We want to sell a complete sand filter pump set to people with above-ground pools, the sort who put the pool up in May and pack it away in September. Plan on 30,000 sets a year. It stands on the ground beside the pool, below the water line, and runs about 12 hours a day in sun, rain and chlorinated water up to 35 °C. I want at least 7 m³/h through clean sand, and nothing may burst or leak at 1.3 bar. The sand is the ordinary 0.4 to 0.8 mm grade, and one 25 kg bag has to be enough.

The owner must be able to filter, wash the sand backwards, rinse it, bypass it, pump the pool out and shut the set off, all without swapping hoses and with no more than 100 N of hand force. Washing mustn't throw the sand away. They need to see when the sand is dirty. Leaves and hair have to be caught before they reach the pump. Clearing those out, changing the sand and draining for winter should need no tools.

It has to fit what people already own: a skimmer hose with a G1½ male end, and 32 or 38 mm hoses for return and waste. Power is 230 V, 50 Hz from an earthed socket, and the set must stand being hosed down (IPX5). Keep it within 700 x 500 mm on the ground and 500 mm high, not counting the pool hoses and the cord, and under 16 kg without sand so one person can carry it.

**Design reasoning**

## What the water asks for

The pump makes about 1 bar with its outlet shut, so 1.3 bar leaves little in hand. I rate the pressure parts at 1.5 bar. On the tank seal's 192 mm radius that lifts the cover with π × 0.192² × 150 kPa = 17.4 kN, the largest load in the set.

The set stands below the water line, so the pump fills by itself and needs no priming chamber.

## Layout and the choices behind it

| Choice | Taken | Alternative | Why it loses |
|---|---|---|---|
| Pump's place | across the front | in line with the tank | 413 mm of pump and the 425 mm ring make 838 mm; 700 is allowed |
| Valve's place | in the tank's cover | beside the tank | two more pressure pipes to the tank, each with two joints to seal |
| Switching | one rotor | separate shut-off valves | five handles to set right for each task |
| Clean-water way | curved partition | centre pipe | the valve feeds the sand at the centre, and a pipe's seal would have to follow the cover as it lifts |
| Cover | hinged ring, one knob | 16 bolts | about 1.1 kN each, and a tool |
| Base | 332 mm square, under the pump | one under everything | the tank stands on its own feet; two pegs locate it |

## Six paths under one lever

The seat has six sectors: waste, two for sand, return, clean chamber and a blind one. The rotor's window feeds one sector, and its hood links the three opposite. Stops 60° apart give drain, filter, rinse, bypass, backwash and closed. A shallow notch between two stops holds the rotor off its gasket in winter.

The spring is 4.5 mm wire at about 25 N/mm. Pressed 17 mm it seats the rotor with 425 N; lifting the rotor 2.7 mm raises that to about 490 N. The lever's heel bears at most 20 mm from the stem and the hand pushes at about 155 mm: 490 × 20 / 135 = 73 N, plus seal friction. That is with the pump stopped; running against the closed stop, its 1 bar on the rotor's five shut sectors, about 110 cm², adds about 1.1 kN to the 490 N, far too much for the hand, so the owner must stop the pump first.

Pressure also lifts the middle of the bonnet, and the lever has only about 0.5 mm of play to follow. Nine arched ribs therefore run from the screws to the stem's gland.

## A bed that lifts but stays in

The charge is 10.9 L, about 16 kg, in a bed 144 mm deep. The strainer's slots are 0.3 mm wide at the sand, below the smallest grain, and open out downward.

The distributor's rim, the outlet in backwash, is 65 mm above the bed. A 15 mm orifice in the waste tail holds the flow to about 5 m³/h, which should lift the bed by about 40%, or 58 mm. The partition overlaps the cover's wall by 16 mm, so the lap stays shut if the cover lifts 2 mm.

## Holding 17 kN with one knob

The flanges have 13° flanks. Without friction the ring's tension is 17.4 kN × tan 13° / π = 1.3 kN; friction lowers it. Spread over the flanges at 197 mm radius, the load is 14 N/mm. It bends the channel's 5 mm waist on a 12 mm arm: 14 × 12 × 6 / 5² = 40 MPa, plus 3 MPa of pull. Damp PA6-GF30 breaks at about 100 MPa.

The tank seal's 7 mm cord lies in a 5.3 mm groove, a squeeze of 24%. The tank's 4 mm wall carries 0.15 × 187 / 4 = 7 MPa.

## Moving 7 m³/h

A 96 mm impeller at 2,850 rpm has a tip speed of 14.3 m/s; ½ρu² is 1.0 bar, roughly the shut-off pressure. At 7 m³/h and 0.4 bar the water takes 78 W. With 35% pump and 60% motor efficiency that is 370 W, so I buy a 450 W motor. The 8.5 m³/h expected takes all 450 W, so its heating must be tested, in bypass too; if it runs too hot, the impeller must be smaller. The narrowest filtering bore, about 26 mm in the return tail, runs at 3.7 m/s.

A basket under a clear dome catches leaves. The gauge sits on the sand side, where pressure rises as the bed clogs.

## Pieces, materials and processes

At 30,000 sets, moulds suit nearly every plastic piece.

| Pieces | Material | Process | What it asks |
|---|---|---|---|
| Tank, cover, bonnet, pump housing | PP-GF30 | injection moulding with slides | even walls, ribs along the pull |
| Rotor, lever, diffuser, seal plate, pump foot | PP-GF30 | injection moulding | cored bosses, draft |
| Impeller, shroud | PP-GF30 | moulded, welded | a melting ridge on each vane |
| Ring halves, hinge pin, knob | PA6-GF30 | moulded, the knob round its nut | cored lugs, blended channel corners |
| Base, strainer, distributor, basket, fan | PP | open-and-shut moulds | slots formed by core on cavity |
| Partition | HDPE | moulded | ribs along the pull |
| Caps, union nut; collar, drain plugs | PP-GF30; PP | moulded, threads turned | a relief for the tool |
| Dome | PC | moulded, G1½ thread turned | run-out into the dome |
| Terminal box and lid; fan cowl | PC-ABS V0; PP V0 | moulded | screws outside the box's gasket |
| Slip washers; heel washer | acetal; stainless 304 | moulded; stamped | flat faces |
| Spoked gasket; flat seals, slinger; prop | EPDM | pressed; die cut; sawn | room to bulge |
| Box gasket | EPDM foam | die cut | an even rim |
| Valve spring | stainless 316 | coiled | closed ends |

## Bought parts

Motor with thermal protector, shaft seal, 8 µF capacitor, terminal strip, M16 gland, rubber cord with plug, 0 to 2.5 bar gauge, 38 mm corrugated hose with clip, O-rings, brass impeller insert and stainless fasteners.

## Order of assembly

1. Snap the pump bolts into the base.
2. Build the pump on the motor: slinger, seal plate, shaft seal, impeller, diffuser, housing. Add fan, cowl and foot, then wire and close the box.
3. Fit plug, basket, dome and collar; bolt the pump to the base.
4. Build the valve on the cover, holding the bonnet down against the spring while it is screwed on. Pin the lever; fit gauge and caps.
5. Fit the tank's plug, strainer, partition, seal and cover, and close the ring.
6. Set the tank on its pegs and join the hose. The owner adds the sand.

## Check against the brief

| Target | Verdict |
|---|---|
| 7 m³/h | to be tested; 8.5 m³/h at 0.4 bar expected |
| 1.3 bar at 35 °C | not met until tank and ring are changed; then to be tested by burst, cycling and a long hold in the heat |
| 12 h a day in sun, rain and chlorine | not shown: coloured plastics are UV-stabilised; dome, acetal washers and shaft seal must be aged and run |
| 0.4 to 0.8 mm sand, one 25 kg bag | met: 0.3 mm slots, about 16 kg |
| All functions, no hose swaps | met |
| 100 N at the lever | about 73 N calculated, pump stopped; stem friction to be tested |
| Sand stays in | to be tested; small margin |
| Dirty sand visible | met: gauge on the sand side |
| Leaves and hair caught | leaves met: basket slots at most 3 mm wide; hair can slip through, so a finer mesh must be tried |
| No tools for service | met: knob, union nut, collar and plugs turn by hand |
| Hoses | met: G1½ female, stepped 38 and 32 mm tails; on the return only about 20 mm of each step is free for a hose and its clip, whose grip is to be tested |
| 230 V, IPX5 | voltage met; the wired set to be tested with jets |
| 700 x 500 x 500 mm | met: 632 x 451 x 432 mm, lever pressed; 68 mm of depth and 49 mm of width are left for the thicker ring and the pump's move |
| 16 kg | about 14 kg estimated; to be weighed with the thicker ring |

Weak spots; the first three must be cured, the threads I accept, the rest stays open:

- **Local stress.** The corners of the tank's recessed panels reach an estimated 70 MPa at 1.5 bar; PP-GF30 breaks at 80 to 90. In the heat not even short peaks are shown to be safe, and a steady 1.5 bar is not. A bursting tank can hurt someone, so its wall must run round without the panels; the partition must then reach the wider wall, and the bed and backwash be worked out again.
- **Ring.** The channel's corners reach an estimated 63 to 75 MPa at 1.5 bar, and the lugs see 64 to 70 MPa per kilonewton of bolt force. The knob is for the hand only, and there is little room round it. At the 1.3 kN above, the lugs reach 83 to 91 MPa, too close to breaking for what holds the cover down. Channel and lugs must be thicker, worked out for steady pressure in the heat and for a hard turn of the knob; that adds weight and width. The knob must then sit further out, and the pump further forward on its base.
- **Tank joint.** After long creep, 1.5 bar may open it by 1.6 mm of the seal's 1.7 mm squeeze. The rubber takes a set as well, so a leak must be expected. The thicker ring must be worked out to open less; the long hold must then show that the joint stays tight.
- **Backwash.** An overfilled tank will lose sand, and a 25 kg bag can overfill it: it needs a fill mark at 144 mm, which isn't in the model yet. Draining and rinsing also run at the throttled flow.
- **Partition.** Its laps are plastic on plastic, so a little water can bypass the bed; how much must be measured.
- **Threads.** The return tail has none underneath, and the cap necks carry theirs on two opposite quarters, where slides reach.
- **Suction.** There is no valve before the pump; before opening the dome or the tank, the owner must pull the mains plug, close the skimmer and return hoses, and loosen a screw cap until the pressure is gone. The set has no shut-offs for those hoses; the client must be asked whether to add them. Nothing locks the ring under pressure either: it needs a catch that holds until the tank is vented.

The model that follows still has the panelled tank and the slender ring. Both hold up its release: no set may be sold until they are changed, the ring has its catch and they have passed the tests for 1.3 bar.

design.py (build123d, millimetres) builds the pieces and their assembly, and ends with product, the parts list, where each made piece names the folder of its shop programs. Its other words: bodies: what moves as one, the first standing still; joins: how the copies of a body hold; joints: a tree, each at 0 in the pose drawn; after: joints that move first; holds_by: the pair that keeps a setting, or hand, or load; stops: copies that meet at the end of a range; followers: pushed along until they touch; springs: their two ends; cables: drawn only; order: each copy with the way it comes from, and how far; show: about six seconds of the product at work; bends: pressed aside as the other moves; carries: the load of its use; yearly: how many are made in a year; spec: the ratings, loads, sizes and flows of such a product; turn: leaves its place by turning. Part 1 of 3:

FILE: design.py
"""Sand filter pump set for an above-ground pool: base, tank, seven-position valve and centrifugal pump."""
from math import ceil, copysign, cos, radians, sin, tan

from build123d import *


CUT, KEEP, ASIDE = Mode.SUBTRACT, Mode.INTERSECT, Mode.PRIVATE
ON = (Align.CENTER, Align.CENTER, Align.MIN)
DRAFT = 0.6
SLOPE = tan(radians(DRAFT))
WALL, THIN = 4, 3  # under water pressure, and elsewhere
PITCH, THREAD_DEPTH, THREAD_ANGLE, THREAD_CREST = 4, 2, 30, 1.3  # trapezoidal threads of the caps, the collar and the union
THREAD_PLAY, GROOVE_TIP, THREAD_LAG, RELIEF, RELIEF_LAND = 0.3, 1.5, 0.17, 6, 0.3  # a nut's groove lies a little higher than the ridge that it bears on
SCREW_PILOT, SCREW_CLEAR = 4, 5.4  # for the 4.8 mm tapping screws
G_HALF, G_HALF_PITCH = 20.96, 1.814  # G1/2 of both drains
PLUG_THREAD, PLUG_RELIEF, PLUG_NECK, PLUG_SEAT, PLUG_SEAT_L = 14, 3.4, 18, 22, 4.4  # length, O-ring groove, and the bore that it seals in

# Base. Tank, valve and base have their origin on the floor, on the tank's axis.
BASE_W, BASE_H, BASE_BACK, BASE_WALL, BASE_DRAFT = 328, 46, -68, 3.5, 4
BASE_FRONT = BASE_BACK - BASE_W
STEP_R, STEP_Z, CUTOUT_R = 165, 25, 108  # the base drops and opens under the tank's floor
BASE_RIBS_X, BASE_RIBS_Y = (-105, -50, 50, 110), (-190, -240, -310)
BOLT_X, BOLT_Y, SPARE_X, SPARE_Y = 76, 44, 30, 49  # pump bolts and spare holes, y from the pump's axis
BOLT_PAD, WAVE_T = 10.5, 0.5  # the base's thickness at the bolts, and a flattened wave washer's
CLAW_R, CLAW_W, CLAW_T, CLAW_BARB = 8.3, 6, 1.6, 1  # two claws hold each bolt's head while its wing nut is off
CLAW_Z = BASE_H - BOLT_PAD - 0.9

# Tank
RIM, TANK_R, DISH_Z = 235, 190.5, 12
TANK = [(0, DISH_Z), (84, DISH_Z, 390), (170, 49.5, 7.5), (187, 125, 500), (TANK_R, RIM), (TANK_R, RIM + 30), (0, RIM + 30)]
TANK_INSIDE = [*TANK[:2], (*TANK[2][:2], 11), *TANK[3:]]  # a wider blend thickens the knuckle
PANEL_R, PANEL_Y, PANEL_TOP = 173.5, 121, 204  # recessed panels, front and back
PANEL_WALL, GUSSETS, GUSSET_PITCH, GUSSET_TOP = 4.5, 10, 7.5, 228  # the gussets stand inside, on the step above each panel
PANEL_BLEND, STEP_BLEND = 10, 2  # inside: wide up each panel's sides and into its corners, narrow on its step
FOOT_AT, FOOT_D, FOOT_R, PEG_AT, PEG_D = 137, 66, 165, 140, 36
PEG_ANGLES = (225, 315)  # the pegs that stand in the base
GUTTER_W, GUTTER_Z, SUMP_R, DRAIN_Z, DRAIN_Y, DRAIN_BOSS = 22, 11, 157, 18, 171, 29  # drain at the back
FLOOR_RINGS = (48, 72, 96)  # ribs under the floor, which tie the gutter's sides together
SEAL_R, SEAL_GROOVE, SEAL_CORD, SEAL_DEPTH = 192, 9, 7, 5.3
MOUTH_R, FLANGE_R, FLANGE_RIBS, KEY_W = 185.2, 200, 96, 8  # the tank's wall thickens toward its flange
FLANK, FLANK_ANGLE, CHANNEL_R = 9.5, 13, 205.2  # half the height between the ring's flanks at that radius
FLANK_END, CHANNEL_FLOOR = 202, [(205.6, 2), (207.2, 9.9, 2)]  # beyond the flanges' reach the channel ends in wide blends, within an even wall
LEDGE_R, STRAINER_Z, STRAINER_R = 155, 56, 165
STRAINER_SCREWS = dict(radius=140, count=6)  # they hold it on its ledge against the backwash
SLOT_W, SLOT_RADII, STRAINER_RIBS = 0.3, range(23, 150, 6), 24
STRAINER_ARCHES = [(38, 28), (86, 24), (126, 22)]  # mean radius and width of the gaps between its legs
PARTITION_Y, PARTITION_R, PARTITION_T, PARTITION_PLAY, END_PLAY = -181.5, 126.5, 3.5, 0.2, 1.2
PARTITION_Z, PARTITION_RIBS, PARTITION_RIB_W, LAP_H, GUIDE_R, GUIDE_T = STRAINER_Z + THIN, range(75, 226, 30), 20, 16, 158, 5.2
LAP_R = PARTITION_R - PARTITION_T / 2 - (RIM - PARTITION_Z) * SLOPE  # it leans with the draft of the guide that it lies on

# Clamp ring
RING_R, RING_WAIST, RING_LIP, RING_H, RING_GAP = 212.5, 211.5, 194, 33.4, 1.5
LUG_GAP, LUG_X, LUG_W, LUG_H, BOLT_SEAT, CLAMP_Y, CLAMP_BOLT_L = 6, 22, 30, 32, 17, -231, 70
LUG_RIB_T, LUG_RIB_Z, LUG_RIB_TOE = 4.4, 7, (55, -202)  # two ribs tie each lug's boss to the ring and run out along it
HINGE_Y, HINGE_D, KNUCKLE_T, KNUCKLES_OUT, KNUCKLES_IN = 223, 9.3, 3.7, 7.5, 3.5
HINGE_TOP = RIM + KNUCKLES_OUT + KNUCKLE_T / 2
KNOB_R, KNOB_HUB, KNOB_NECK, KNOB_L, KNOB_FLOOR, KNOB_NUT_H = 24, 22, 30, 42, 4.5, 6.8
KNOB_TURNS = (CLAMP_BOLT_L - BOLT_SEAT - LUG_X - KNOB_FLOOR) / 1.25  # until its nut leaves the bolt

# Cover
COVER_R, DOME_INNER, DOME_EDGE, DOME_CROWN, FLAT_Z, FLAT_ANGLE, RAMP_ANGLE = 189, 295.5, 258, 5.5, 269, 40, 25
SCOOP_R, SCOOP_Z = 36, 298
COVER_WALL, COVER_RIB_Z = 5, RIM - 30
COVER_RIBS = (-100, -93.5, -86.5, -80, -40, -33, -23, 23, 40, 60, 80, 100, 120, 140, 157, 203, 213, 220)
SHORT_RIBS, LUG_R, LUG_DEPTH, LUG_PLAY = (-15, -5, 5, 15, 165, 175, 185, 195), 175, 6, 0.7  # the ribs' ends enter the tank and keep its rim round
KEEPERS = (30, 65, 115, 150)  # notched ribs that hold the partition's top on the cover's wall
BODY_R, DECK = 108.4, 315
BODY_BLEND = 6
PORT_Z, TAIL_BIG, TAIL_SMALL, TAIL_BORE, TAIL_STEP, TAIL_END = 295, 38, 32, 28, 141.5, 167.5  # 1 1/2 and 1 1/4 inch pool hose
DUCT_D = TAIL_BORE + 4  # outside, within the valve's body
WASTE_D = 15  # throttles the backwash to 5 m3/h, which lifts the sand by two fifths of its depth
TAIL_THREAD, TAIL_PITCH, TAIL_TURNS, TAIL_THREAD_Z = 131, 2.2, 7, 285
NECK_X, NECK_Y, NECK_R, NECK_THREAD_R, NECK_TOP, NECK_THREAD_Z = 58, -136, 33, 31.5, 297.4, 284
CAP_Z, CAP_R, CAP_H, CAP_RIBS, CAP_SEAL_T = 281, 37.2, 22, 8, 2
GAUGE_X, GAUGE_Y, GAUGE_Z, GAUGE_BOSS_Z, G_EIGHTH, G_EIGHTH_PITCH = -134, -70, 282, 268, 9.73, 0.907  # G1/8
GAUGE_D, GAUGE_H, GAUGE_NECK, GAUGE_THREAD = 40, 21, 8, 10
GAUGE_SEAT_D, GAUGE_SEAT_H = 13.6, 1.2  # for the O-ring under its hexagon

# Valve
SECTORS, SAND_SECTORS, CLEAN_SECTOR, BLIND_SECTOR, WINTER = 6, (1, 2), 5, 4, -30  # counted from the return; waste is 3
HUB_RING, SEAT_RING, SPOKE, GROOVE_W, GROOVE_H = 29, 73, 4, 2, 2.4
GASKET_H, LIP_ROOT, LIP_ANGLE, GASKET_FOOT, BEAD_W, BEAD_H = 2.9, 2.9, 22, 1.4, 2.4, 0.7  # the spoked gasket
FLOOR_Z, WINDOW_Z, WINDOW_W = 279, 308, 23  # the floor of the sectors, and their ways into the tank
DISC_D, DISC_Z, STALK_D = 96, 265, 18  # distributor
ROTOR_Z, ROTOR_R, HOOD_Z, STEM_D, STEM_TOP, PIVOT_D = DECK + 2.5, 77.5, 347, 22.6, 401, 14
WASHER_BORE, WASHER_D, HEEL_WASHER_D, WASHER_T = STEM_D + 0.6, 46, 58, 2
SPRING_D, SPRING_WIRE, SPRING_FREE, SPRING_COILS = 39, 4.5, 51.5, 3.5
GLAND_Z, GLAND_H, GLAND_D = 360, 7.4, 26.4
BONNET_GASKET, BONNET_GASKET_T, BONNET_SEAL_H = (178, 212), 2, 1.6  # bore and outside, free and squeezed
SPRING_Z, SPRING_TOP = ROTOR_Z + WALL + WASHER_T, GLAND_Z - WASHER_T
BONNET_R, BONNET_TOP, BONNET_WALL, INDEX_R, INDEX_Z = 107.5, 375, 3.5, 50, 378.5
NOTCH_R, NOTCH_Z, NOTCH_W = 37, 379.5, 5.4
BONNET = [(0, BONNET_TOP), (INDEX_R, BONNET_TOP), (78, 371.3, 5), (107, 349.5, 52), (BONNET_R, DECK), (BONNET_R, DECK - 20), (0, DECK - 20)]
SCREW_R, SCREW_SEAT, POCKET_Z = 97.5, 320.5, 343
BONNET_SCREWS = dict(radius=SCREW_R, count=9, start_angle=-65, angular_range=310, endpoint=True)
CUP_R, ARCH_Z, ARCH_T = 25.3, HOOD_Z + 4.5, 2.6  # the bonnet's ribs arch over the lifted hood, from a cup round the spring down to the screws
UNDER_ARCHES = [(0, GLAND_Z), (CUP_R, GLAND_Z), (CUP_R, ARCH_Z), (SEAT_RING, ARCH_Z, 14), (SCREW_R, SCREW_SEAT), (0, SCREW_SEAT)]
FEED_Z, FEED_END = 345, 135  # the pump's port
HUB_R, HUB_Z, PIN_Z, PIN_D, PIN_L, PIN_FACE = 49, 380, 393, 6, 90, 43.5
LEVER_PLAN = [(0, 12), (37, 12), (37, 56, 30), (83, 149, 30), (0, 165, 200)]  # across, along
LEVER_EYE = [(0, 78), (27, 78, 8), (61, 138, 16), (0, 146, 150)]
ARM_TOP = Plane((-30, 0, 412), x_dir=(0, 1, 0), z_dir=(0.075, 0, 1))
ARM_BOTTOM = [(60, HUB_Z), (-10, HUB_Z), (-180, 407), (-180, HUB_Z - 60), (60, HUB_Z - 60)]
EYE_Z, GRIP_RIBS, GRIP_PITCH, NECK_GROOVE_Y = 387, 9, 10.5, 18
HEEL_X, CHEEK_Y, STOP_X, STOP_Z, PRESS, LIFT = -22, 13.3, -50.2, 382.7, 8, 2.7
TOOTH_T, TOOTH_Z, LASH = 5.5, 376.3, 1.75  # the tooth stays off the notch's floor, so that the rotor can follow the gasket

# Pump: its pieces have z along the shaft, toward the motor, and y up.
PUMP_Y, PUMP_Z = -310, 149
NOSE_Z, NOSE_R, NOSE_END, VOLUTE_R, VOLUTE_Z, PUMP_R, PUMP_FACE, PUMP_END = -154, 64.5, -46, 72.3, -31, 89, 23, 54
HOUSING = [(0, NOSE_Z), (24, NOSE_Z, 110), (63.2, -139, 7), (NOSE_R, NOSE_END), (VOLUTE_R, VOLUTE_Z), (73, PUMP_END + 20), (0, PUMP_END + 20)]
PLATE_Z, PLATE_STEP, PLATE_BACK, BORE_R, COUNTERBORE_R, COUNTERBORE_Z = 20, 29.7, 50, 68.3, 72, 25.2
PUMP_SCREW_R, PUMP_SCREW_ANGLES = 80.5, (-112.5, -67.5, -15, 35, 145, 195)  # the first two also hold the foot, and none lies behind the terminal box
MOTOR_SCREWS = dict(radius=60, count=4, start_angle=45)
LEG_Z, LEG_L, LEG_W = -115.5, 24, 30
PUMP_DRAIN_Y, PUMP_DRAIN_Z, PUMP_DRAIN_L = -49, -152, 16
INLET_Z, INLET_R, INLET_THREAD_R, INLET_TOP, BASKET_Y, INLET_THREAD_Y = -110, 39.7, 43.8, 97, 87, 86
OUTLET_R, OUTLET_THREAD_R, OUTLET_BORE, OUTLET_TOP, OUTLET_THREAD_Y, NECK_BLEND = 28.7, 27.5, 49.5, 99.5, 90.4, 2.5
BASKET_R, BASKET_TIERS, BASKET_TIER_H, BASKET_WALL, BASKET_SLOTS = 33.4, 3, 40, 1.8, 24
COLLAR_R, COLLAR_Y, COLLAR_H, COLLAR_BORE = 49.5, 79, 29, 41
DOME_BASE_R, DOME_TIP_R, DOME_Y, MOUTH_Y, MOUTH_D, MOUTH_L = 32, 25.3, 174, 146.5, 52, 34
DOME_SEAL_H = 4.6
G_INLET, G_INLET_PITCH, MOUTH_THREAD = 47.8, 2.309, 21  # G1 1/2 for the suction hose; it runs on into the dome, so that a fitting screws right home
NUT_Y, NUT_R, NUT_RINGS, NUT_RING_PITCH, NUT_GRIP_R, NUT_H = 89, 33.5, 8, 2.5, 29.8, 30
UNION_SEAL_T, HOSE_FLANGE_T = 3, 3
HOSE_FLANGE_Y = OUTLET_TOP + UNION_SEAL_T - 0.5
HOSE_R, HOSE_START, HOSE_BEND, HOSE_ELBOW, HOSE_PITCH, CLIP_Y = 21.5, 109, 215, 28, 5.5, 115  # the elbow enters the nut upright
SHAFT_D, IMPELLER_R, IMPELLER_Z, IMPELLER_HUB, EYE_R, SHROUD_Z, VANES = 12, 48, 15, 21, 20, 8, 6
INSERT_D, INSERT_L, WELD_RIDGE = 9.8, 12.7, 0.4  # M8 heat-set insert at the root of its knurl, and the ridge that melts on each vane
WEEP_AT, WEEP_D = (0, -55), 3  # drains the impeller's room to the plug
DIFFUSER_Z, DIFFUSER_R, DIFFUSER_COLLAR, DIFFUSER_END, GUIDE_VANES = 3, 60, -38, -50, 7
SEAT_Z, SEAT_D, SEAT_T, SLINGER_Z = 33, 26, 6, 46  # 12 mm mechanical seal

# Motor
MOTOR_R, SHIELD_R, MOTOR_FACE, MOTOR_END, LUG_SEAT, LUG_END = 48, 51.5, 56, 194, 66, 80
FIN_R, FIN_START, FIN_END, FINS, FIN_PITCH = 59, 81, 177, 7, 10
COWL_R, COWL_BORE, COWL_START, COWL_PARTING, COWL_END, PAD_Z = 58.5, 55.4, 185, 191, 238, 188
FAN_Z, FAN_R, FAN_H, FAN_BLADES, SHAFT_FLAT, CLIP_GROOVE, CLIP_T = 197, 49, 18, 9, 5, 9, 1.1
COWL_SEAT, COWL_SCREW_L = 57.2, 8  # the screw at the back that keeps the cowl on
BOX_X, BOX_Z, BOX_H, LID_TOP, LID_SEAT, BOX_WALL, BOX_SEAL_H, BOX_GASKET_W, BOX_GASKET_T = 122.5, 212, 18, 33, 22, 2.6, 1.3, 3.2, 2
BOX_PLAN = [(-43, -34, 4), (43, -34, 4), (43, 45), (58, 45, 4), (58, 82, 4), (-43, 82, 4)]
BOX_BOSSES = [(-48, -29), (48, -29), (-48, 48), (63, 52)]
BOX_SCREWS, EARTH_AT, LEADS_AT, BOX_SEAL_R = [(-19, 0), (19, 0)], (0, -6), (0, 6), 26
STRIP_AT, STRIP_PITCH, CAPACITOR_AT, CAPACITOR_D, CAPACITOR_L = (12, 25, 9), 8, (-39.3, 61.2, 11.5), 35, 70
TROUGH_Z, GLAND_AT, GLAND_THREAD, GLAND_WALL, CORD_D = -10.5, (42.5, 81.15, 5), 16, 2, 9

# Pump foot: its origin lies on the base, under the pump's.
FOOT_PLAN = [(0, -8), (43, -8, 18), (57, 90, 40), (41, 189, 18), (0, 189)]  # across, along
FOOT_H, PAD_H, FOOT_SLOT_X, FOOT_SLOT_Y, PROP_X, PROP_D, PROP_BOSS_H, PUMP_BOLT_L = 13, 14, 95, 28, 171.5, 10, 26, 35
BRACKET_T, BRACKET_TOP = 4.5, 37
AXIS_H = PUMP_Z - BASE_H
PROP_L = AXIS_H - FIN_R - FOOT_H + 2  # the motor squeezes it

UPRIGHT = Rot(-90, 0, 0)  # turns z into y
PUMP = Location(Plane((0, PUMP_Y, PUMP_Z), x_dir=(0, 1, 0), z_dir=(1, 0, 0)))
INLET = Pos(0, 0, INLET_Z) * UPRIGHT
NECKS = [Location((NECK_X, NECK_Y, 0), 180), Location((-NECK_X, NECK_Y, 0), 90)]
PORTS = [Pos(0, 0, PORT_Z) * Rot(0, side * 90, 0) for side in (-1, 1)]
BOX = Pos(BOX_X, PUMP_Y, BOX_Z)
PUMP_SCREWS = [Rot(0, 0, angle) * Pos(PUMP_SCREW_R, 0) for angle in PUMP_SCREW_ANGLES]

# Each nut: its neck's radius, the height at which the neck's thread starts, and the mouth and floor of its bore
CAP_NUT = (NECK_THREAD_R, NECK_THREAD_Z - CAP_Z, 0, CAP_H - WALL)
COLLAR_NUT = (INLET_THREAD_R, INLET_THREAD_Y, COLLAR_Y, INLET_TOP + WALL)
UNION_NUT = (OUTLET_THREAD_R, OUTLET_THREAD_Y, NUT_Y, HOSE_FLANGE_Y + HOSE_FLANGE_T)


def outline(corners, inset=0):
    """A flat shape from corners (x, y) or (x, y, radius), moved in all round by inset."""
    with BuildSketch() as shape:
        Polygon(*[c[:2] for c in corners], align=None)
        for x, y, radius in (c for c in corners if len(c) == 3):
            fillet(shape.vertices().sort_by_distance((x, y, 0))[0], radius)
        if inset:
            offset(amount=-inset, kind=Kind.INTERSECTION)
    return shape.sketch


def symmetric(half):
    """The corners of a shape from those on one side of its y axis."""
    return [c for c in half if c[0] or len(c) == 3] + [(-c[0], *c[1:]) for c in reversed(half) if c[0]]


def spun(profile, inset=0):
    """A solid of revolution about z, from corners (r, z) or (r, z, radius)."""
    with BuildPart() as solid:
        with BuildSketch(Plane.XZ):
            add(outline(symmetric(profile) if inset else profile, inset))
            if inset:
                split(bisect_by=Plane.YZ)
        revolve()
    return solid.part


def drafted(plan, z0, z1, draft=DRAFT):
    """The plan at z0, narrowing toward z1, up or down."""
    with BuildPart() as solid:
        extrude(plan, amount=abs(z1 - z0), taper=draft)
        if z1 < z0:
            mirror(about=Plane.XY, mode=Mode.REPLACE)
    return Pos(0, 0, z0) * solid.part


def post(d, z0, z1, slope=SLOPE):
    """A round boss or cored hole, d across at z0."""
    return spun([(0, z0), (d / 2, z0), (d / 2 - abs(z1 - z0) * slope, z1), (0, z1)])


def ring(r, t, z0, z1, slope=SLOPE):
    """A round wall of mean radius r, t thick at z0."""
    tip = t / 2 - abs(z1 - z0) * slope
    return spun([(r - t / 2, z0), (r + t / 2, z0), (r + tip, z1), (r - tip, z1)])


def tube(bore, d, z0, z1):
    return spun([(bore / 2, z0), (d / 2, z0), (d / 2, z1), (bore / 2, z1)])


def rib(x0, x1, t, z0, z1, draft=DRAFT):
    """A straight wall along x, t thick at z0."""
    return drafted(outline([(x0, -t / 2), (x1, -t / 2), (x1, t / 2), (x0, t / 2)]), z0, z1, draft)


def slab(plan, t, draft=DRAFT):
    """A plate t thick that narrows both ways from its middle."""
    with BuildPart() as solid:
        add([drafted(plan, 0, side * t / 2, draft) for side in (-1, 1)])
    return solid.part


def polar(r, angle):
    return r * cos(radians(angle)), r * sin(radians(angle))


def thread(r, z, turns, pitch=PITCH, depth=THREAD_DEPTH, crest=THREAD_CREST):
    """The ridge of a right-handed thread on radius r, from height z upward."""
    root = crest / 2 + (depth + 0.4) * tan(radians(THREAD_ANGLE / 2))
    with BuildPart() as ridge:
        with BuildLine():
            path = Helix(pitch, pitch * turns, r, center=(0, 0, z))
        with BuildSketch(Plane.XZ):
            Polygon((r - 0.4, z - root), (r + depth, z - crest / 2), (r + depth, z + crest / 2), (r - 0.4, z + root), align=None)
        sweep(path=path, is_frenet=True)
    return ridge.part


def nut_bore(neck_r, z, mouth, floor):
    """The cored bore of a cap or nut."""
    return post(2 * (neck_r + THREAD_PLAY), floor, mouth, -SLOPE)


def groove_start(z, mouth):
    return z + THREAD_LAG - PITCH * ceil((z - mouth) / PITCH + 0.5)


def threaded(blank, neck_r, z, mouth, floor):
    """A cap or nut with its thread and relief. They are turned, since the moulds have no unscrewing cores"""
    r, start = neck_r + THREAD_PLAY, groove_start(z, mouth)
    turns = (floor - RELIEF / 2 - start) / PITCH
    with BuildPart() as nut:
        add(blank)
        add(post(2 * (r + THREAD_DEPTH + 0.1), floor - RELIEF, floor - RELIEF_LAND, 0), mode=CUT)
        for k in range(ceil(turns)):
            add(thread(r, start + k * PITCH, min(1, turns - k), crest=GROOVE_TIP), mode=CUT)
    return nut.part


def drain_hole():
    """G1/2 port from its face at z = 0 downward, with a lead-in and the bore for the plug's O-ring."""
    r = PLUG_SEAT / 2
    return spun([(0, 1), (r + 0.7, 1), (r, -0.9), (r, -PLUG_SEAT_L), (G_HALF / 2, -PLUG_SEAT_L), (G_HALF / 2, -21), (0, -21)])


def flank(r):
    """Half the height of the clamp ring's channel at radius r."""
    return FLANK + (CHANNEL_R - r) * tan(radians(FLANK_ANGLE))

def flange(side, plate):
    """A ribbed flange that fills the ring's channel, above the rim or below it."""
    edge = RIM + side * RING_H / 2
    with BuildPart() as ribbed:
        add([tube(2 * MOUTH_R, 2 * FLANGE_R, RIM, RIM + side * plate), ring(FLANGE_R - 1, 4.4, RIM, edge)])
        with PolarLocations(0, FLANGE_RIBS, 180 / FLANGE_RIBS):
            add(rib(MOUTH_R + 2, FLANGE_R, 2.6, RIM, edge))
        add(spun([(MOUTH_R + 1, RIM), (FLANGE_R, RIM), *[(r, RIM + side * flank(r)) for r in (FLANGE_R - 0.12, MOUTH_R + 1)]]), mode=KEEP)
    return ribbed.part


def mouth(play):
    """The bore of the tank's thick rim."""
    r = MOUTH_R - play
    return spun([(0, -1), (r - RIM * SLOPE, -1), (r + LAP_H * SLOPE, RIM + LAP_H), (0, RIM + LAP_H)])


def base_body(inset):
    with BuildPart() as body:
        plan = [(0, BASE_FRONT), (BASE_W / 2, BASE_FRONT, 50), (BASE_W / 2, BASE_BACK, 14), (0, BASE_BACK)]
        add(drafted(outline(symmetric(plan), inset), 0, BASE_H - inset, BASE_DRAFT))
        fillet(body.edges().group_by(Axis.Z)[-1], 7 - inset)
        add(post(2 * (STEP_R + inset), BASE_H + 1, STEP_Z - inset, 0.03), mode=CUT)
        add(post(2 * (CUTOUT_R + inset), BASE_H, -1, 0.03), mode=CUT)
        with Locations((0, -FOOT_AT)):
            add(post(FOOT_D + 8 + 2 * inset, BASE_H + 2, -1, 0.03), mode=CUT)
    return body.part


BASE_BOLTS, SPARE_HOLES = [(BOLT_X, PUMP_Y + side * BOLT_Y) for side in (-1, 1)], [(SPARE_X, PUMP_Y + side * SPARE_Y) for side in (-1, 1)]


def claw_windows():
    """The openings over the barbs of a bolt's claws."""
    return [Rot(0, 0, angle) * rib(CLAW_R - 2.5, CLAW_R + 0.1, CLAW_W + 0.6, BASE_H, CLAW_Z) for angle in (0, 180)]


def make_base():
    pegs = [polar(PEG_AT, angle) for angle in PEG_ANGLES]
    under = BASE_H - BASE_WALL
    claw = [(CLAW_R - 0.5, under + 1), (CLAW_R + CLAW_T + 0.1, under + 1), (CLAW_R + CLAW_T - 0.05, CLAW_Z - 2.6), (CLAW_R + 0.3, CLAW_Z - 2.6),
            (CLAW_R - CLAW_BARB, CLAW_Z - 0.5), (CLAW_R - CLAW_BARB, CLAW_Z), (CLAW_R - 0.5, CLAW_Z)]
    with BuildPart() as holder:
        with BuildSketch(Plane.XZ):
            add(outline(claw))
        extrude(amount=CLAW_W, both=True)
        add(rib(0, 2 * CLAW_R, CLAW_W, BASE_H, CLAW_Z - THIN), mode=KEEP)
        mirror(about=Plane.YZ)
        add(post(13.5, BASE_H, BASE_H - BOLT_PAD))
    with BuildPart() as room:
        add(base_body(BASE_WALL))
        with Locations(*[Location((x, 0, 0), -90) for x in BASE_RIBS_X]):
            add(rib(-BASE_BACK + 75, -BASE_FRONT, 2.4, BASE_H, -1), mode=CUT)
        with Locations(*[(0, y) for y in BASE_RIBS_Y]):
            add(rib(-BASE_W / 2, BASE_W / 2, 2.4, BASE_H, -1), mode=CUT)
        with Locations(*pegs):
            add(post(PEG_D + 7, STEP_Z, -1), mode=CUT)
        with Locations(*BASE_BOLTS):
            add(holder, mode=CUT)
    with BuildPart() as base:
        add(base_body(0))
        with BuildSketch():  # the lip at the floor
            add(base.faces().sort_by(Axis.Z)[0])
            offset(amount=2)
        extrude(amount=2.5, taper=10)
        add(room, mode=CUT)
        with Locations(*pegs):
            add(post(PEG_D + 1, STEP_Z + 1, THIN), mode=CUT)
        with BuildSketch(mode=ASIDE) as necks:  # square holes that keep the carriage bolts from turning
            Rectangle(6.7, 6.7)
        with Locations(*BASE_BOLTS):
            add([drafted(necks.sketch, BASE_H - BOLT_PAD, BASE_H), *claw_windows()], mode=CUT)
        with Locations(*SPARE_HOLES):
            add(post(6.8, BASE_H, under - 1), mode=CUT)
    return base.part


def tank_body(inset, blend=2.5):
    """The tank's outside, or the room that lies inset from it."""
    deep = inset * PANEL_WALL / WALL
    with BuildPart() as panel:
        with Locations(Rot(0, 0, 90)):
            add(rib(PANEL_Y - 2 - deep, 250, 400, 40, PANEL_TOP + inset))
        fillet(panel.edges().group_by(Axis.Z)[-1].sort_by(Axis.Y)[0], 10 + deep)
        add(post(2 * (PANEL_R - deep), PANEL_TOP + 10, 30), mode=CUT)
    with BuildPart() as body:
        add(spun(TANK_INSIDE, inset) & mouth(0) if inset else spun(TANK))
        with PolarLocations(0, 2):
            add(panel, mode=CUT)
        fillet(body.edges(Select.NEW).filter_by_position(Axis.Z, 100, RIM), blend)
    return body.part


def sump(inset):
    # The rear foot, and the round gutter that leads to it and fades out at the middle of the floor
    with BuildPart() as well:
        with BuildSketch(mode=ASIDE) as gutter:
            SlotCenterPoint((0, FOOT_AT / 2), (0, 0), GUTTER_W - 2 * inset)
        add(drafted(gutter.sketch, STRAINER_Z - 10, GUTTER_Z + inset))
        fillet(well.edges().group_by(Axis.Z)[0], GUTTER_W / 2 - 1.5 - inset)
        with Locations((0, FOOT_AT)):
            add(post(FOOT_D - 2 * inset, STRAINER_Z, inset))
        add(post(2 * (SUMP_R - inset), STRAINER_Z, -1), mode=KEEP)
    return well.part


def partition_ring(r0, r1, z0, z1):
    return Pos(0, PARTITION_Y) * ring((r0 + r1) / 2, r1 - r0, z0, z1)


def guides(play):
    # The ribs on the tank's wall that the partition slides between
    with BuildPart() as ribs:
        with Locations((0, PARTITION_Y)):
            add([ring(PARTITION_R + side * ((PARTITION_T + GUIDE_T) / 2 + 0.05), GUIDE_T + 2 * play, 45, RIM - 0.5) for side in (-1, 1)])
        add(post(2 * (GUIDE_R - play), STRAINER_Z, RIM, -SLOPE), mode=CUT)
        add(post(2 * LEDGE_R, 44, STRAINER_Z, 0), mode=CUT)  # their feet join the ledge, so that no sand passes behind it
    return ribs.part


def make_tank():
    step = PANEL_TOP + WALL + 0.1
    gusset = [(PANEL_R - 1.5, PANEL_TOP + 2), (TANK_R - 2, PANEL_TOP + 2), (TANK_R - 2, GUSSET_TOP), (PANEL_R + 4, GUSSET_TOP)]
    with BuildPart() as room:
        add(tank_body(WALL, PANEL_BLEND))
        add(spun([(0, step), (MOUTH_R - 0.4, step, STEP_BLEND), (MOUTH_R - 0.2, GUSSET_TOP), (0, GUSSET_TOP)]))
        add(post(2 * PANEL_R - 3, PANEL_TOP + WALL + 0.5, PANEL_TOP + 1, 1.2))  # keeps the wall even at the panels' step
        add([guides(0), ring(LEDGE_R, 3.2, 40, STRAINER_Z)], mode=CUT)
        with Locations(*[Rot(0, 0, side + (k - (GUSSETS - 1) / 2) * GUSSET_PITCH) for side in (-90, 90) for k in range(GUSSETS)]):
            add(spun(gusset) & rib(PANEL_R - 10, TANK_R, 2.2, PANEL_TOP, RIM), mode=CUT)
        add(sump(WALL))
        with PolarLocations(**STRAINER_SCREWS):
            add(post(10.6, 30, STRAINER_Z), mode=CUT)
            add(post(SCREW_PILOT, STRAINER_Z, STRAINER_Z - 14))
    with BuildPart() as foot:
        with Locations((FOOT_AT, 0)):
            add(post(FOOT_D, STRAINER_Z, 0))
        add(post(2 * FOOT_R, STRAINER_Z, -1), mode=KEEP)
        with BuildPart(mode=CUT):
            with Locations((FOOT_AT, 0)):
                add(post(FOOT_D - 6, 0, STRAINER_Z))
            add(post(2 * FOOT_R - 6, 0, STRAINER_Z), mode=KEEP)
    with BuildPart() as tank:
        add(tank_body(0))
        split(bisect_by=Plane.XY.offset(RIM), keep=Keep.BOTTOM)
        add([flange(-1, SEAL_DEPTH + 3.4), sump(0), post(5, GUTTER_Z + 1, 0), *[ring(r, 3.6, 30, 1) for r in FLOOR_RINGS]])
        with PolarLocations(0, 3, 180, 270):
            add(foot)
        with Locations(*[polar(PEG_AT, angle) for angle in PEG_ANGLES]):
            add(ring(PEG_D / 2 - 1.6, 3.6, 48, THIN))
        with Locations(UPRIGHT * Pos(0, -DRAIN_Z)):
            add(post(DRAIN_BOSS, SUMP_R - 8, DRAIN_Y))
        add(room, mode=CUT)
        with Locations(Pos(0, DRAIN_Y, DRAIN_Z) * UPRIGHT):
            add(drain_hole(), mode=CUT)
        add(ring(SEAL_R, SEAL_GROOVE, RIM, RIM - SEAL_DEPTH), mode=CUT)
        with Locations(Rot(0, 0, 90)):  # key that sets the cover's angle
            add(rib(FLANGE_R - THIN, FLANGE_R - 0.7, KEY_W, RIM, RIM + 2.8))
    return tank.part


def make_strainer():
    # Slotted floor under the sand, open under the clean-water chamber
    top, inner = STRAINER_Z + THIN, PARTITION_R - PARTITION_T / 2
    spokes = [(180 / STRAINER_RIBS, 18), (-180 / STRAINER_RIBS, 61)]  # a long and a short one: angle and inner end
    with BuildPart() as slots:
        add([spun([(r - 1.4, STRAINER_Z), (r + 1.4, STRAINER_Z), (r + SLOT_W / 2, top), (r - SLOT_W / 2, top)]) for r in SLOT_RADII])
        with Locations((0, PARTITION_Y)):
            add(post(2 * PARTITION_R + 16, top + 1, STRAINER_Z - 1), mode=CUT)
        with BuildSketch(Plane.XY.offset(STRAINER_Z)):
            Circle(SLOT_RADII[-1])
            with Locations((0, PARTITION_Y)):
                Circle(inner - 8, mode=KEEP)
        extrude(amount=THIN, taper=2)
        with PolarLocations(0, STRAINER_RIBS // 2):
            add([Rot(0, 0, angle) * rib(start - 8, STRAINER_R, 4.5, top + 1, STRAINER_Z - 1, 10) for angle, start in spokes], mode=CUT)
        with PolarLocations(**STRAINER_SCREWS):
            add(rib(-6.5, 20, 14, top + 1, STRAINER_Z - 1, 10), mode=CUT)
    with BuildPart() as ribs:  # their legs take the pressure across a dirty bed to the tank's floor
        with PolarLocations(0, STRAINER_RIBS // 2):
            add([Rot(0, 0, angle) * rib(start, LEDGE_R - 2.5, 2.4, STRAINER_Z, DISH_Z) for angle, start in spokes])
        add([ring(r, width, DISH_Z, STRAINER_Z - 7) for r, width in STRAINER_ARCHES], mode=CUT)
        add(ring(18, 2.6, STRAINER_Z, DISH_Z))
        add(spun(TANK, WALL), mode=KEEP)
    with BuildPart() as strainer:
        add(post(2 * STRAINER_R, STRAINER_Z, top))
        with BuildPart():  # the groove that takes the partition
            add([partition_ring(r, r + 2.8, top, top + 10) for r in (inner - PARTITION_PLAY - 2.8, inner + PARTITION_T + PARTITION_PLAY)])
            add(post(2 * GUIDE_R - 3, top, top + 11), mode=KEEP)
        add(post(9, top, top + 10))
        add(post(3.5, STRAINER_Z, top + 7), mode=CUT)
        add([slots.part, guides(0.3)], mode=CUT)
        add(ribs)
        with PolarLocations(**STRAINER_SCREWS):
            add(post(SCREW_CLEAR + 0.6, STRAINER_Z, top), mode=CUT)
    return strainer.part


def partition_face(z):
    """The radius of the partition's hollow side at height z."""
    return LAP_R + abs(RIM - z) * SLOPE


def partition_back():
    """The corners of its sand side; the ridges fill the slot between the guides, which widens upward."""
    ridges = [corner for z in PARTITION_RIBS for root, crest in [(partition_face(z), 2 * partition_face(PARTITION_Z) - partition_face(z))]
              for corner in ((root, z - 2.5), (crest, z - 1.5), (crest, z + 1.5), (root, z + 2.5))]
    return [(r + PARTITION_T, z) for r, z in ((partition_face(PARTITION_Z), PARTITION_Z + 0.2), *ridges, (LAP_R, RIM), (LAP_R, RIM + LAP_H))]


def make_partition():
    # Curved wall between the sand and the clean-water chamber. Sand and pressure lay it on the inner guides, and on the cover's wall, which slides behind its top
    top, panel, step = RIM + LAP_H, PANEL_R - PANEL_WALL - END_PLAY, PANEL_TOP + WALL + END_PLAY
    ribs = [(partition_face(z) - depth, z + dz) for z in reversed(PARTITION_RIBS) for depth, dz in ((0, 1.6), (PARTITION_RIB_W, 0.8), (PARTITION_RIB_W, -0.8), (0, -1.6))]
    with BuildPart() as ends:  # left plain, to slide between the guides
        with Locations((0, PARTITION_Y)):
            add(post(2 * partition_face(PARTITION_Z) + 0.1, PARTITION_Z + 1, RIM - 1))
        add(post(2 * GUIDE_R - 6, PARTITION_Z, RIM, 0), mode=CUT)
    with BuildPart() as partition:
        with Locations((0, PARTITION_Y)):
            add(spun([(partition_face(PARTITION_Z), PARTITION_Z), *partition_back(), (LAP_R + 2, top - 0.1), (partition_face(top - 4), top - 4), (LAP_R, RIM), *ribs]))
        add(mouth(END_PLAY), mode=KEEP)
        add([ends.part, spun([(panel - (step - STRAINER_Z) * SLOPE, STRAINER_Z), (TANK_R, STRAINER_Z), (TANK_R, step), (panel, step)]),
             tube(2 * (COVER_R - COVER_WALL - END_PLAY), 2 * TANK_R, RIM - THIN, top + 1)], mode=CUT)
    return partition.part


def make_drain_plug():
    # For pump and tank alike: a cored G1/2 stub with the O-ring's groove, under a winged head
    with BuildPart() as plug:
        add(spun([(6.3, 0), (PLUG_NECK / 2, 0), (PLUG_NECK / 2, -PLUG_RELIEF), (G_HALF / 2, -PLUG_RELIEF), (G_HALF / 2, 1.3 - PLUG_THREAD),
                  (G_HALF / 2 - 1.3, -PLUG_THREAD), (6.5, -PLUG_THREAD)]))
        add(post(30, 0, WALL))
        fillet(plug.edges().group_by(Axis.Z)[-1], 1)
        with BuildSketch(Plane.XY.offset(WALL)):
            SlotOverall(28, 3.4, rotation=90)
            Circle(2.5)
        extrude(amount=19, taper=1)
    return plug.part


def hinge_taper():
    return Pos(0, HINGE_Y) * post(HINGE_D, HINGE_TOP, 2 * RIM - HINGE_TOP - 2)


def ring_half(knuckles_z, bolt_hole, shift=0):
    """Half of the clamp ring, on the side of -x, with its lug and its two knuckles."""
    upper = [*CHANNEL_FLOOR, *[(r, flank(r)) for r in (FLANK_END, RING_LIP)], (RING_LIP, RING_H / 2), (206, 15), (RING_R, 12.5), (RING_R, 9.5), (RING_WAIST, 6.5)]
    with BuildPart() as lug:  # built with z toward -x
        with BuildSketch(Plane.XY.offset(LUG_GAP)):
            with Locations((0, CLAMP_Y + 4)):
                RectangleRounded(LUG_H, LUG_W + 8, 4)
        extrude(amount=LUG_X - LUG_GAP, taper=1)
        with BuildSketch(mode=ASIDE) as pocket:
            RectangleRounded(LUG_H - 6, LUG_W + 10, 2)
        with Locations((0, CLAMP_Y + 8)):
            add(drafted(pocket.sketch, LUG_X, LUG_GAP + THIN), mode=CUT)
        with BuildPart():
            with BuildSketch(Plane.ZY):
                add(outline([(LUG_GAP, CLAMP_Y), (LUG_X, CLAMP_Y), (LUG_X, CLAMP_Y + KNOB_HUB / 2 + 1, 4), LUG_RIB_TOE, (LUG_GAP, LUG_RIB_TOE[1])]))
            extrude(amount=LUG_H, both=True)
            add([Location((side * LUG_RIB_Z, CLAMP_Y, 0), 90) * rib(0, LUG_W, LUG_RIB_T, LUG_GAP + 1, LUG_RIB_TOE[0]) for side in (-1, 1)], mode=KEEP)
        with Locations((0, CLAMP_Y - shift)):
            add(post(18, LUG_GAP + 1, LUG_X))
            add(post(bolt_hole, LUG_X, LUG_GAP), mode=CUT)
    with BuildPart() as knuckle:
        with BuildSketch():
            with Locations((0, HINGE_Y)):
                Circle(10)
            with Locations((-50, 203)):
                Circle(1)
            make_hull()
            Polygon((-50, 203), (-RING_GAP, CHANNEL_R), (-RING_GAP, HINGE_Y), align=None)
        extrude(amount=5, both=True)
        with BuildSketch(Plane.XZ):
            Polygon(*[(x, side * (KNUCKLE_T / 2 - abs(x + RING_GAP) * SLOPE)) for side, xs in ((-1, (-60, -RING_GAP, 15)), (1, (15, -RING_GAP, -60))) for x in xs], align=None)
        extrude(amount=-250, mode=KEEP)
    with BuildPart() as half:
        add(spun(upper + [(r, -z, *blend) for r, z, *blend in reversed(upper)]))
        split(bisect_by=Plane.YZ.offset(-RING_GAP), keep=Keep.BOTTOM)
        with Locations((0, -RING_R)):
            Box(2 * LUG_GAP, 60, 60, mode=CUT)
        with BuildPart():
            with Locations(Rot(0, -90, 0)):
                add(lug)
            with Locations((0, 0, knuckles_z), (0, 0, -knuckles_z)):
                add(knuckle)
            Cylinder(CHANNEL_R + THIN, 60, mode=CUT)
        with Locations((0, 0, -RIM)):
            add(hinge_taper(), mode=CUT)
    return half.part


def make_ring_left():
    with BuildPart() as half:
        add(ring_half(KNUCKLES_OUT, 9))
        with BuildSketch(mode=ASIDE) as head:  # the bolt's head is pressed in
            RegularPolygon(6.51, 6, major_radius=False)
        with Locations(Pos(0, CLAMP_Y) * Rot(0, -90, 0)):
            add(drafted(head.sketch, LUG_X, BOLT_SEAT), mode=CUT)
    return half.part


def make_ring_right():
    # Its wide hole lets the bolt swing out with the other half
    return mirror(ring_half(KNUCKLES_IN, 11.8, 1), about=Plane.YZ)


def make_hinge_pin():
    # It hangs by its head, and the closed ring's pull grips it
    with BuildPart() as pin:
        add([post(HINGE_D - 0.3, 0, 2 * (RIM - HINGE_TOP) - 2), post(13, 0, THIN)])
        add(post(4.4, THIN, -20), mode=CUT)
    return pin.part


def make_knob():
    # It is moulded round its nut
    lobe = [(0, -9.5), (KNOB_R, -9.5, 6), (KNOB_R, 9.5, 6), (0, 9.5)]
    over = KNOB_FLOOR + KNOB_NUT_H + THIN
    with BuildPart() as knob:
        with PolarLocations(0, 3, 180):
            add(drafted(outline(lobe), KNOB_NECK, KNOB_L, 2))
            add(drafted(outline(lobe, THIN), KNOB_L, KNOB_NECK + THIN), mode=CUT)
        add([post(KNOB_HUB, KNOB_NECK, 0), post(KNOB_HUB, KNOB_NECK, KNOB_L)])
        add([post(KNOB_HUB - 2 * WALL, KNOB_L, over), post(9, over, KNOB_FLOOR), post(9, 0, KNOB_FLOOR)], mode=CUT)
        with Locations((0, 0, KNOB_FLOOR)):
            add(make_nut(8, 13, KNOB_NUT_H), mode=CUT)
    return knob.part


def cover_section(angle, rise, inset):
    """The cover's section at an angle from the front; rise runs from 0 on the flat for the necks to 1 on the dome."""
    inner, edge = [(r, FLAT_Z + rise * (z - FLAT_Z) - inset) for r, z in ((90, DOME_INNER), (COVER_R - inset, DOME_EDGE + 0.4 * inset))]
    with BuildSketch() as section:
        with BuildLine():
            Polyline(edge, (edge[0] + 0.5, COVER_RIB_Z - 1), (inner[0], COVER_RIB_Z - 1), inner)
            SagittaArc(inner, edge, rise * DOME_CROWN) if rise else Line(inner, edge)
        make_face()
        fillet(section.vertices().sort_by_distance((*edge, 0))[0], 7 - inset)
    return Rot(0, 0, angle - 90) * (Plane.XZ * section.sketch)


def cover_body(inset):
    """The cover's dome, with the flat for the necks, a ramp on each side of it and a scoop under each tail."""
    edge = FLAT_ANGLE + RAMP_ANGLE
    with BuildPart() as body:
        revolve(cover_section(-FLAT_ANGLE, 0, inset), revolution_arc=2 * FLAT_ANGLE)
        revolve(cover_section(edge, 1, inset), revolution_arc=360 - 2 * edge)
        for side in (-1, 1):
            loft([cover_section(side * (FLAT_ANGLE + RAMP_ANGLE * k / 4), k / 4, inset) for k in range(5)])
        with Locations(*[Pos(0, 0, SCOOP_Z) * Rot(0, side * 90, 0) for side in (-1, 1)]):
            add(post(2 * (SCOOP_R + inset) + 2, 200, 60), mode=CUT)
    return body.part


def sectors(r0, r1, spoke):
    """The six openings between the spokes of the valve seat, anticlockwise from +x."""
    with BuildSketch() as plan:
        Circle(r1)
        Circle(r0, mode=CUT)
        with PolarLocations(0, SECTORS // 2, 180 / SECTORS, 180):
            Rectangle(3 * r1, spoke, mode=CUT)
    return [plan.faces().sort_by_distance((*polar(r1, k * 360 / SECTORS), 0))[0] for k in range(SECTORS)]


def spider(width, z0, z1):
    """Two rings and six spokes: the shape of the valve's gasket."""
    with BuildPart() as solid:
        with BuildSketch(Plane.XY.offset(z0)):
            Circle(SEAT_RING + width / 2)
            Circle(HUB_RING - width / 2, mode=CUT)
            add(sectors(HUB_RING + width / 2, SEAT_RING - width / 2, width), mode=CUT)
        extrude(amount=z1 - z0)
    return solid.part


def hose_tail(step):
    """A stepped tail along z. A blend at its root would make a lump there"""
    big, small = TAIL_BIG / 2, TAIL_SMALL / 2
    return spun([(0, 100), (big + 0.15, 100), (big - 0.3, step), (small + 0.25, step + 0.4), (small - 0.15, TAIL_END), (0, TAIL_END)])


def tail_bores():
    """Of the waste tail and of the return tail."""
    return [PORTS[0] * (post(TAIL_BORE, TAIL_END, SEAT_RING + 1) + post(WASTE_D, SEAT_RING + 1, SEAT_RING - 8)), PORTS[1] * post(TAIL_BORE, TAIL_END, SEAT_RING - 8)]


def sector_pockets():
    """The valve's sectors, cored from above; the blind one is roofed by the deck."""
    return [drafted(face, DECK, FLOOR_Z) for k, face in enumerate(sectors(HUB_RING + SPOKE / 2, SEAT_RING - SPOKE / 2, SPOKE)) if k != BLIND_SECTOR]

def sector_windows():
    """Cored from below: from the sand's sectors into the hub, and from the clean sector into its chamber."""
    with BuildSketch() as clean:
        add(sectors(HUB_RING, SEAT_RING + 8, SPOKE + THIN)[CLEAN_SECTOR])
        with Locations((0, PARTITION_Y)):
            Circle(LAP_R - 5, mode=KEEP)
    sand = rib(HUB_RING - 9, HUB_RING + 5, WINDOW_W, DISC_Z, WINDOW_Z)
    return [drafted(clean.sketch, RIM, WINDOW_Z), *[Rot(0, 0, k * 360 / SECTORS) * sand for k in SAND_SECTORS]]


def duct_pockets():
    """They core the deck above the tails' ducts."""
    with BuildPart() as pockets:
        with PolarLocations(0, 2):
            add(rib(SEAT_RING - 5, BODY_R, DUCT_D - 6, DECK, PORT_Z))
        add(spun([(SEAT_RING + SPOKE / 2, DECK), (BODY_R - COVER_WALL, DECK), (BODY_R - COVER_WALL - 0.3, PORT_Z), (SEAT_RING + SPOKE / 2 + 0.3, PORT_Z)]), mode=KEEP)
        with Locations(*PORTS):
            add(post(DUCT_D, 0, BODY_R, 0), mode=CUT)
    return pockets.part


def cover_room():
    # What the core leaves under the cover: ribs run from the valve's seat to the rim, and one curved wall meets the partition
    under, floor, lap, edge = DECK - WALL, FLOOR_Z - THIN, LAP_R - PARTITION_PLAY, MOUTH_R - LUG_PLAY
    with BuildPart() as ribs:
        add([Rot(0, 0, angle) * rib(start, COVER_R, WALL, under, COVER_RIB_Z) for angles, start in ((COVER_RIBS, SEAT_RING), (SHORT_RIBS, LUG_R)) for angle in angles])
        add(spun([(SEAT_RING - 1, DECK), (SEAT_RING - 1, floor + 2), (BODY_R - 10, COVER_RIB_Z), (BODY_R + 8, COVER_RIB_Z), (LUG_R - 8, RIM - LUG_DEPTH), (edge - 2, RIM - LUG_DEPTH),
                  (edge - 0.1, RIM - 2.5), (edge, RIM + 1), (COVER_R, RIM + 1), (COVER_R, DECK)]), mode=KEEP)
    with BuildPart() as keepers:
        add([Rot(0, 0, angle) * rib(lap - 1, lap + 14, 3.6, under, RIM + THIN) for angle in KEEPERS])
        add(spun([(0, RIM), (lap + 9, RIM), (lap + PARTITION_T + 0.6, RIM + 8), (lap + PARTITION_T + 0.4, RIM + LAP_H + THIN), (0, RIM + LAP_H + THIN)]), mode=CUT)
    with BuildPart() as room:
        add([cover_body(COVER_WALL), post(2 * (BODY_R - WALL), COVER_RIB_Z - 1, under)])
        fillet(room.edges(Select.NEW).filter_by_position(Axis.Z, RIM + 10, under - 1), BODY_BLEND + THIN)
        add(post(2 * FLANGE_R, RIM, COVER_RIB_Z - 2))
        add([ribs.part, post(2 * SEAT_RING + SPOKE, DECK, floor)], mode=CUT)
        with Locations(*PORTS):  # the tails' ducts
            add(post(DUCT_D, BODY_R, SEAT_RING - 5, 0), mode=CUT)
        with PolarLocations(0, 2):
            add(rib(SEAT_RING - 5, BODY_R, DUCT_D + 0.5, DECK, PORT_Z), mode=CUT)
        with PolarLocations(**BONNET_SCREWS):
            add([post(9.8, DECK, PORT_Z - 1), rib(3, 10, 2.4, DECK, PORT_Z)], mode=CUT)
        with Locations((GAUGE_X, GAUGE_Y)):
            add(post(17, GAUGE_Z, GAUGE_BOSS_Z), mode=CUT)
        add([post(2 * HUB_RING - SPOKE, DISC_Z, under), drafted(sectors(HUB_RING + SPOKE / 2, SEAT_RING - SPOKE / 2, SPOKE)[BLIND_SECTOR], DISC_Z, under)])
        with Locations((0, PARTITION_Y)):
            add([ring(lap - 1.05, 2.1, RIM, under, -SLOPE), keepers.part], mode=CUT)
    return room.part


def make_cover():
    with BuildPart() as threaded_tail:  # the thread is left off underneath, where no slide reaches
        add(thread(TAIL_SMALL / 2 + 0.2, TAIL_THREAD + TAIL_PITCH / 2 + 0.5, TAIL_TURNS, TAIL_PITCH, 1.5, 0.7))
        split(bisect_by=Plane.YZ.offset(PORT_Z - TAIL_THREAD_Z), keep=Keep.BOTTOM)
        add(hose_tail(TAIL_THREAD))
    with BuildPart() as neck:  # no slide reaches the quarter that faces the valve, so the thread stands on two opposite quarters
        add(spun([(0, FLAT_Z - 3), (NECK_R + 5, FLAT_Z - 3), (NECK_R + 4.9, FLAT_Z + 0.5), (NECK_R + 0.1, FLAT_Z + 3.5), (NECK_R, CAP_Z - 2.5),
                  (NECK_THREAD_R + 0.1, CAP_Z - 1), (NECK_THREAD_R - 0.1, NECK_TOP), (0, NECK_TOP)]))
        add([Rot(0, 0, 180 * k) * thread(NECK_THREAD_R, NECK_THREAD_Z + k * PITCH / 2, 0.25) for k in range(6)])
    with BuildPart() as cover:
        add([cover_body(0), post(2 * BODY_R + 0.3, COVER_RIB_Z - 1, DECK)])
        fillet(cover.edges(Select.NEW).filter_by_position(Axis.Z, RIM + 10, DECK - 1), BODY_BLEND)
        add([flange(1, WALL), PORTS[0] * hose_tail(TAIL_STEP), PORTS[1] * threaded_tail.part])
        split(bisect_by=Plane.XY.offset(DECK), keep=Keep.BOTTOM)
        add(post(PIVOT_D, DECK, DECK + 14))
        with Locations(*NECKS):
            add(neck)
        with Locations((GAUGE_X, GAUGE_Y)):
            add(post(17, GAUGE_BOSS_Z + 2, GAUGE_Z))
        add([cover_room(), *sector_pockets(), *sector_windows(), spider(GROOVE_W, DECK - GROOVE_H, DECK + 1)], mode=CUT)
        add([*tail_bores(), duct_pockets(), Rot(0, 0, 90) * rib(FLANGE_R - THIN - 0.3, RING_R, KEY_W + 0.4, RIM, RIM + THIN)], mode=CUT)
        with Locations(*NECKS):
            add(spun([(0, FLAT_Z - 6), (NECK_R + 3, FLAT_Z - 6), (NECK_R - WALL + 0.1, FLAT_Z + 2), (NECK_R - WALL, CAP_Z - 4),
                      (NECK_THREAD_R - WALL + 0.2, CAP_Z - 1), (NECK_THREAD_R - WALL, NECK_TOP), (0, NECK_TOP)]), mode=CUT)
        with Locations((GAUGE_X, GAUGE_Y)):
            add([post(G_EIGHTH, GAUGE_Z, GAUGE_BOSS_Z, 0), post(GAUGE_SEAT_D, GAUGE_Z, GAUGE_Z - GAUGE_SEAT_H)], mode=CUT)
        with PolarLocations(**BONNET_SCREWS):
            add(post(SCREW_PILOT, DECK, PORT_Z + 1.5), mode=CUT)
        add(post(SCREW_PILOT, DECK - WALL, DECK + 10.5), mode=CUT)
    return cover.part


def make_distributor():
    # It hangs close under the valve's hub and spreads the water; in backwash its rim is the outlet, half the bed's depth above the sand
    r, top = STALK_D / 2, DECK - WALL
    with BuildPart() as distributor:
        add([post(DISC_D, DISC_Z, DISC_Z + THIN), post(STALK_D, DISC_Z, top)])
        with PolarLocations(0, SECTORS, 180 / SECTORS):
            add(rib(r - 1, DISC_D / 2 - 2, 2.2, DISC_Z + 1, FLOOR_Z - THIN - 0.5))
        add([post(STALK_D - 2 * THIN, DISC_Z, top - THIN), post(SCREW_CLEAR, top - THIN, top)], mode=CUT)
    return distributor.part


def make_spoked_gasket():
    # 50 Shore A; its foot stands on the groove's floor and grips by a bead, and its lip is slim enough for the spring to squeeze
    with BuildPart() as gasket:
        add([spider(GASKET_FOOT, -GROOVE_H, 0), spider(BEAD_W, BEAD_H - GROOVE_H, 2 * BEAD_H - GROOVE_H)])
        add([ring(r, LIP_ROOT, 0, GASKET_H, tan(radians(LIP_ANGLE))) for r in (HUB_RING, SEAT_RING)])
        with PolarLocations(0, SECTORS, 180 / SECTORS):
            add(rib(HUB_RING - 1.2, SEAT_RING + 1.2, LIP_ROOT, 0, GASKET_H, LIP_ANGLE))
    return gasket.part


def make_rotor():
    # Its window lies under the lever; its hood links the three sectors opposite
    top, r0, r1 = ROTOR_Z + WALL, HUB_RING + SPOKE / 2, SEAT_RING - SPOKE / 2
    hood = [(r0 - 3.5, ROTOR_Z), (r1 + 3.5, ROTOR_Z), (r1 + 3, HOOD_Z, 16), (r0 - 3, HOOD_Z, 6)]
    with BuildPart() as rotor:
        add(spun(hood))
        add(rib(-1, 90, 180, ROTOR_Z, HOOD_Z + 1), mode=KEEP)
        add([post(2 * ROTOR_R, ROTOR_Z, top), post(STEM_D, top, STEM_TOP)])
        with BuildPart(mode=CUT):
            add(spun([(r0, ROTOR_Z), (r1, ROTOR_Z), (r1 - 0.5, HOOD_Z - 3.5, 12.5), (r0 + 0.5, HOOD_Z - 3.5, 2.5)]))
            add(rib(SPOKE / 2, 90, 180, ROTOR_Z, HOOD_Z), mode=KEEP)
        add(drafted(sectors(r0, r1, SPOKE)[SECTORS // 2], top, ROTOR_Z, 2), mode=CUT)
        add([post(PIVOT_D + 0.5, ROTOR_Z, PIN_Z - 11), post(PIVOT_D - 1, STEM_TOP, PIN_Z - 7)], mode=CUT)
        with Locations(Pos(0, 0, PIN_Z) * UPRIGHT):
            Cylinder(PIN_D / 2 + 0.1, STEM_D, mode=CUT)
    return rotor.part


def make_slip_washer():
    return tube(WASHER_BORE, WASHER_D, 0, WASHER_T)


def make_heel_washer():
    return tube(WASHER_BORE, HEEL_WASHER_D, 0, WASHER_T)


def make_spring():
    # The room that the fitted coil takes; it presses with 425 N
    return tube(SPRING_D - 2 * SPRING_WIRE, SPRING_D, 0, SPRING_TOP - SPRING_Z)
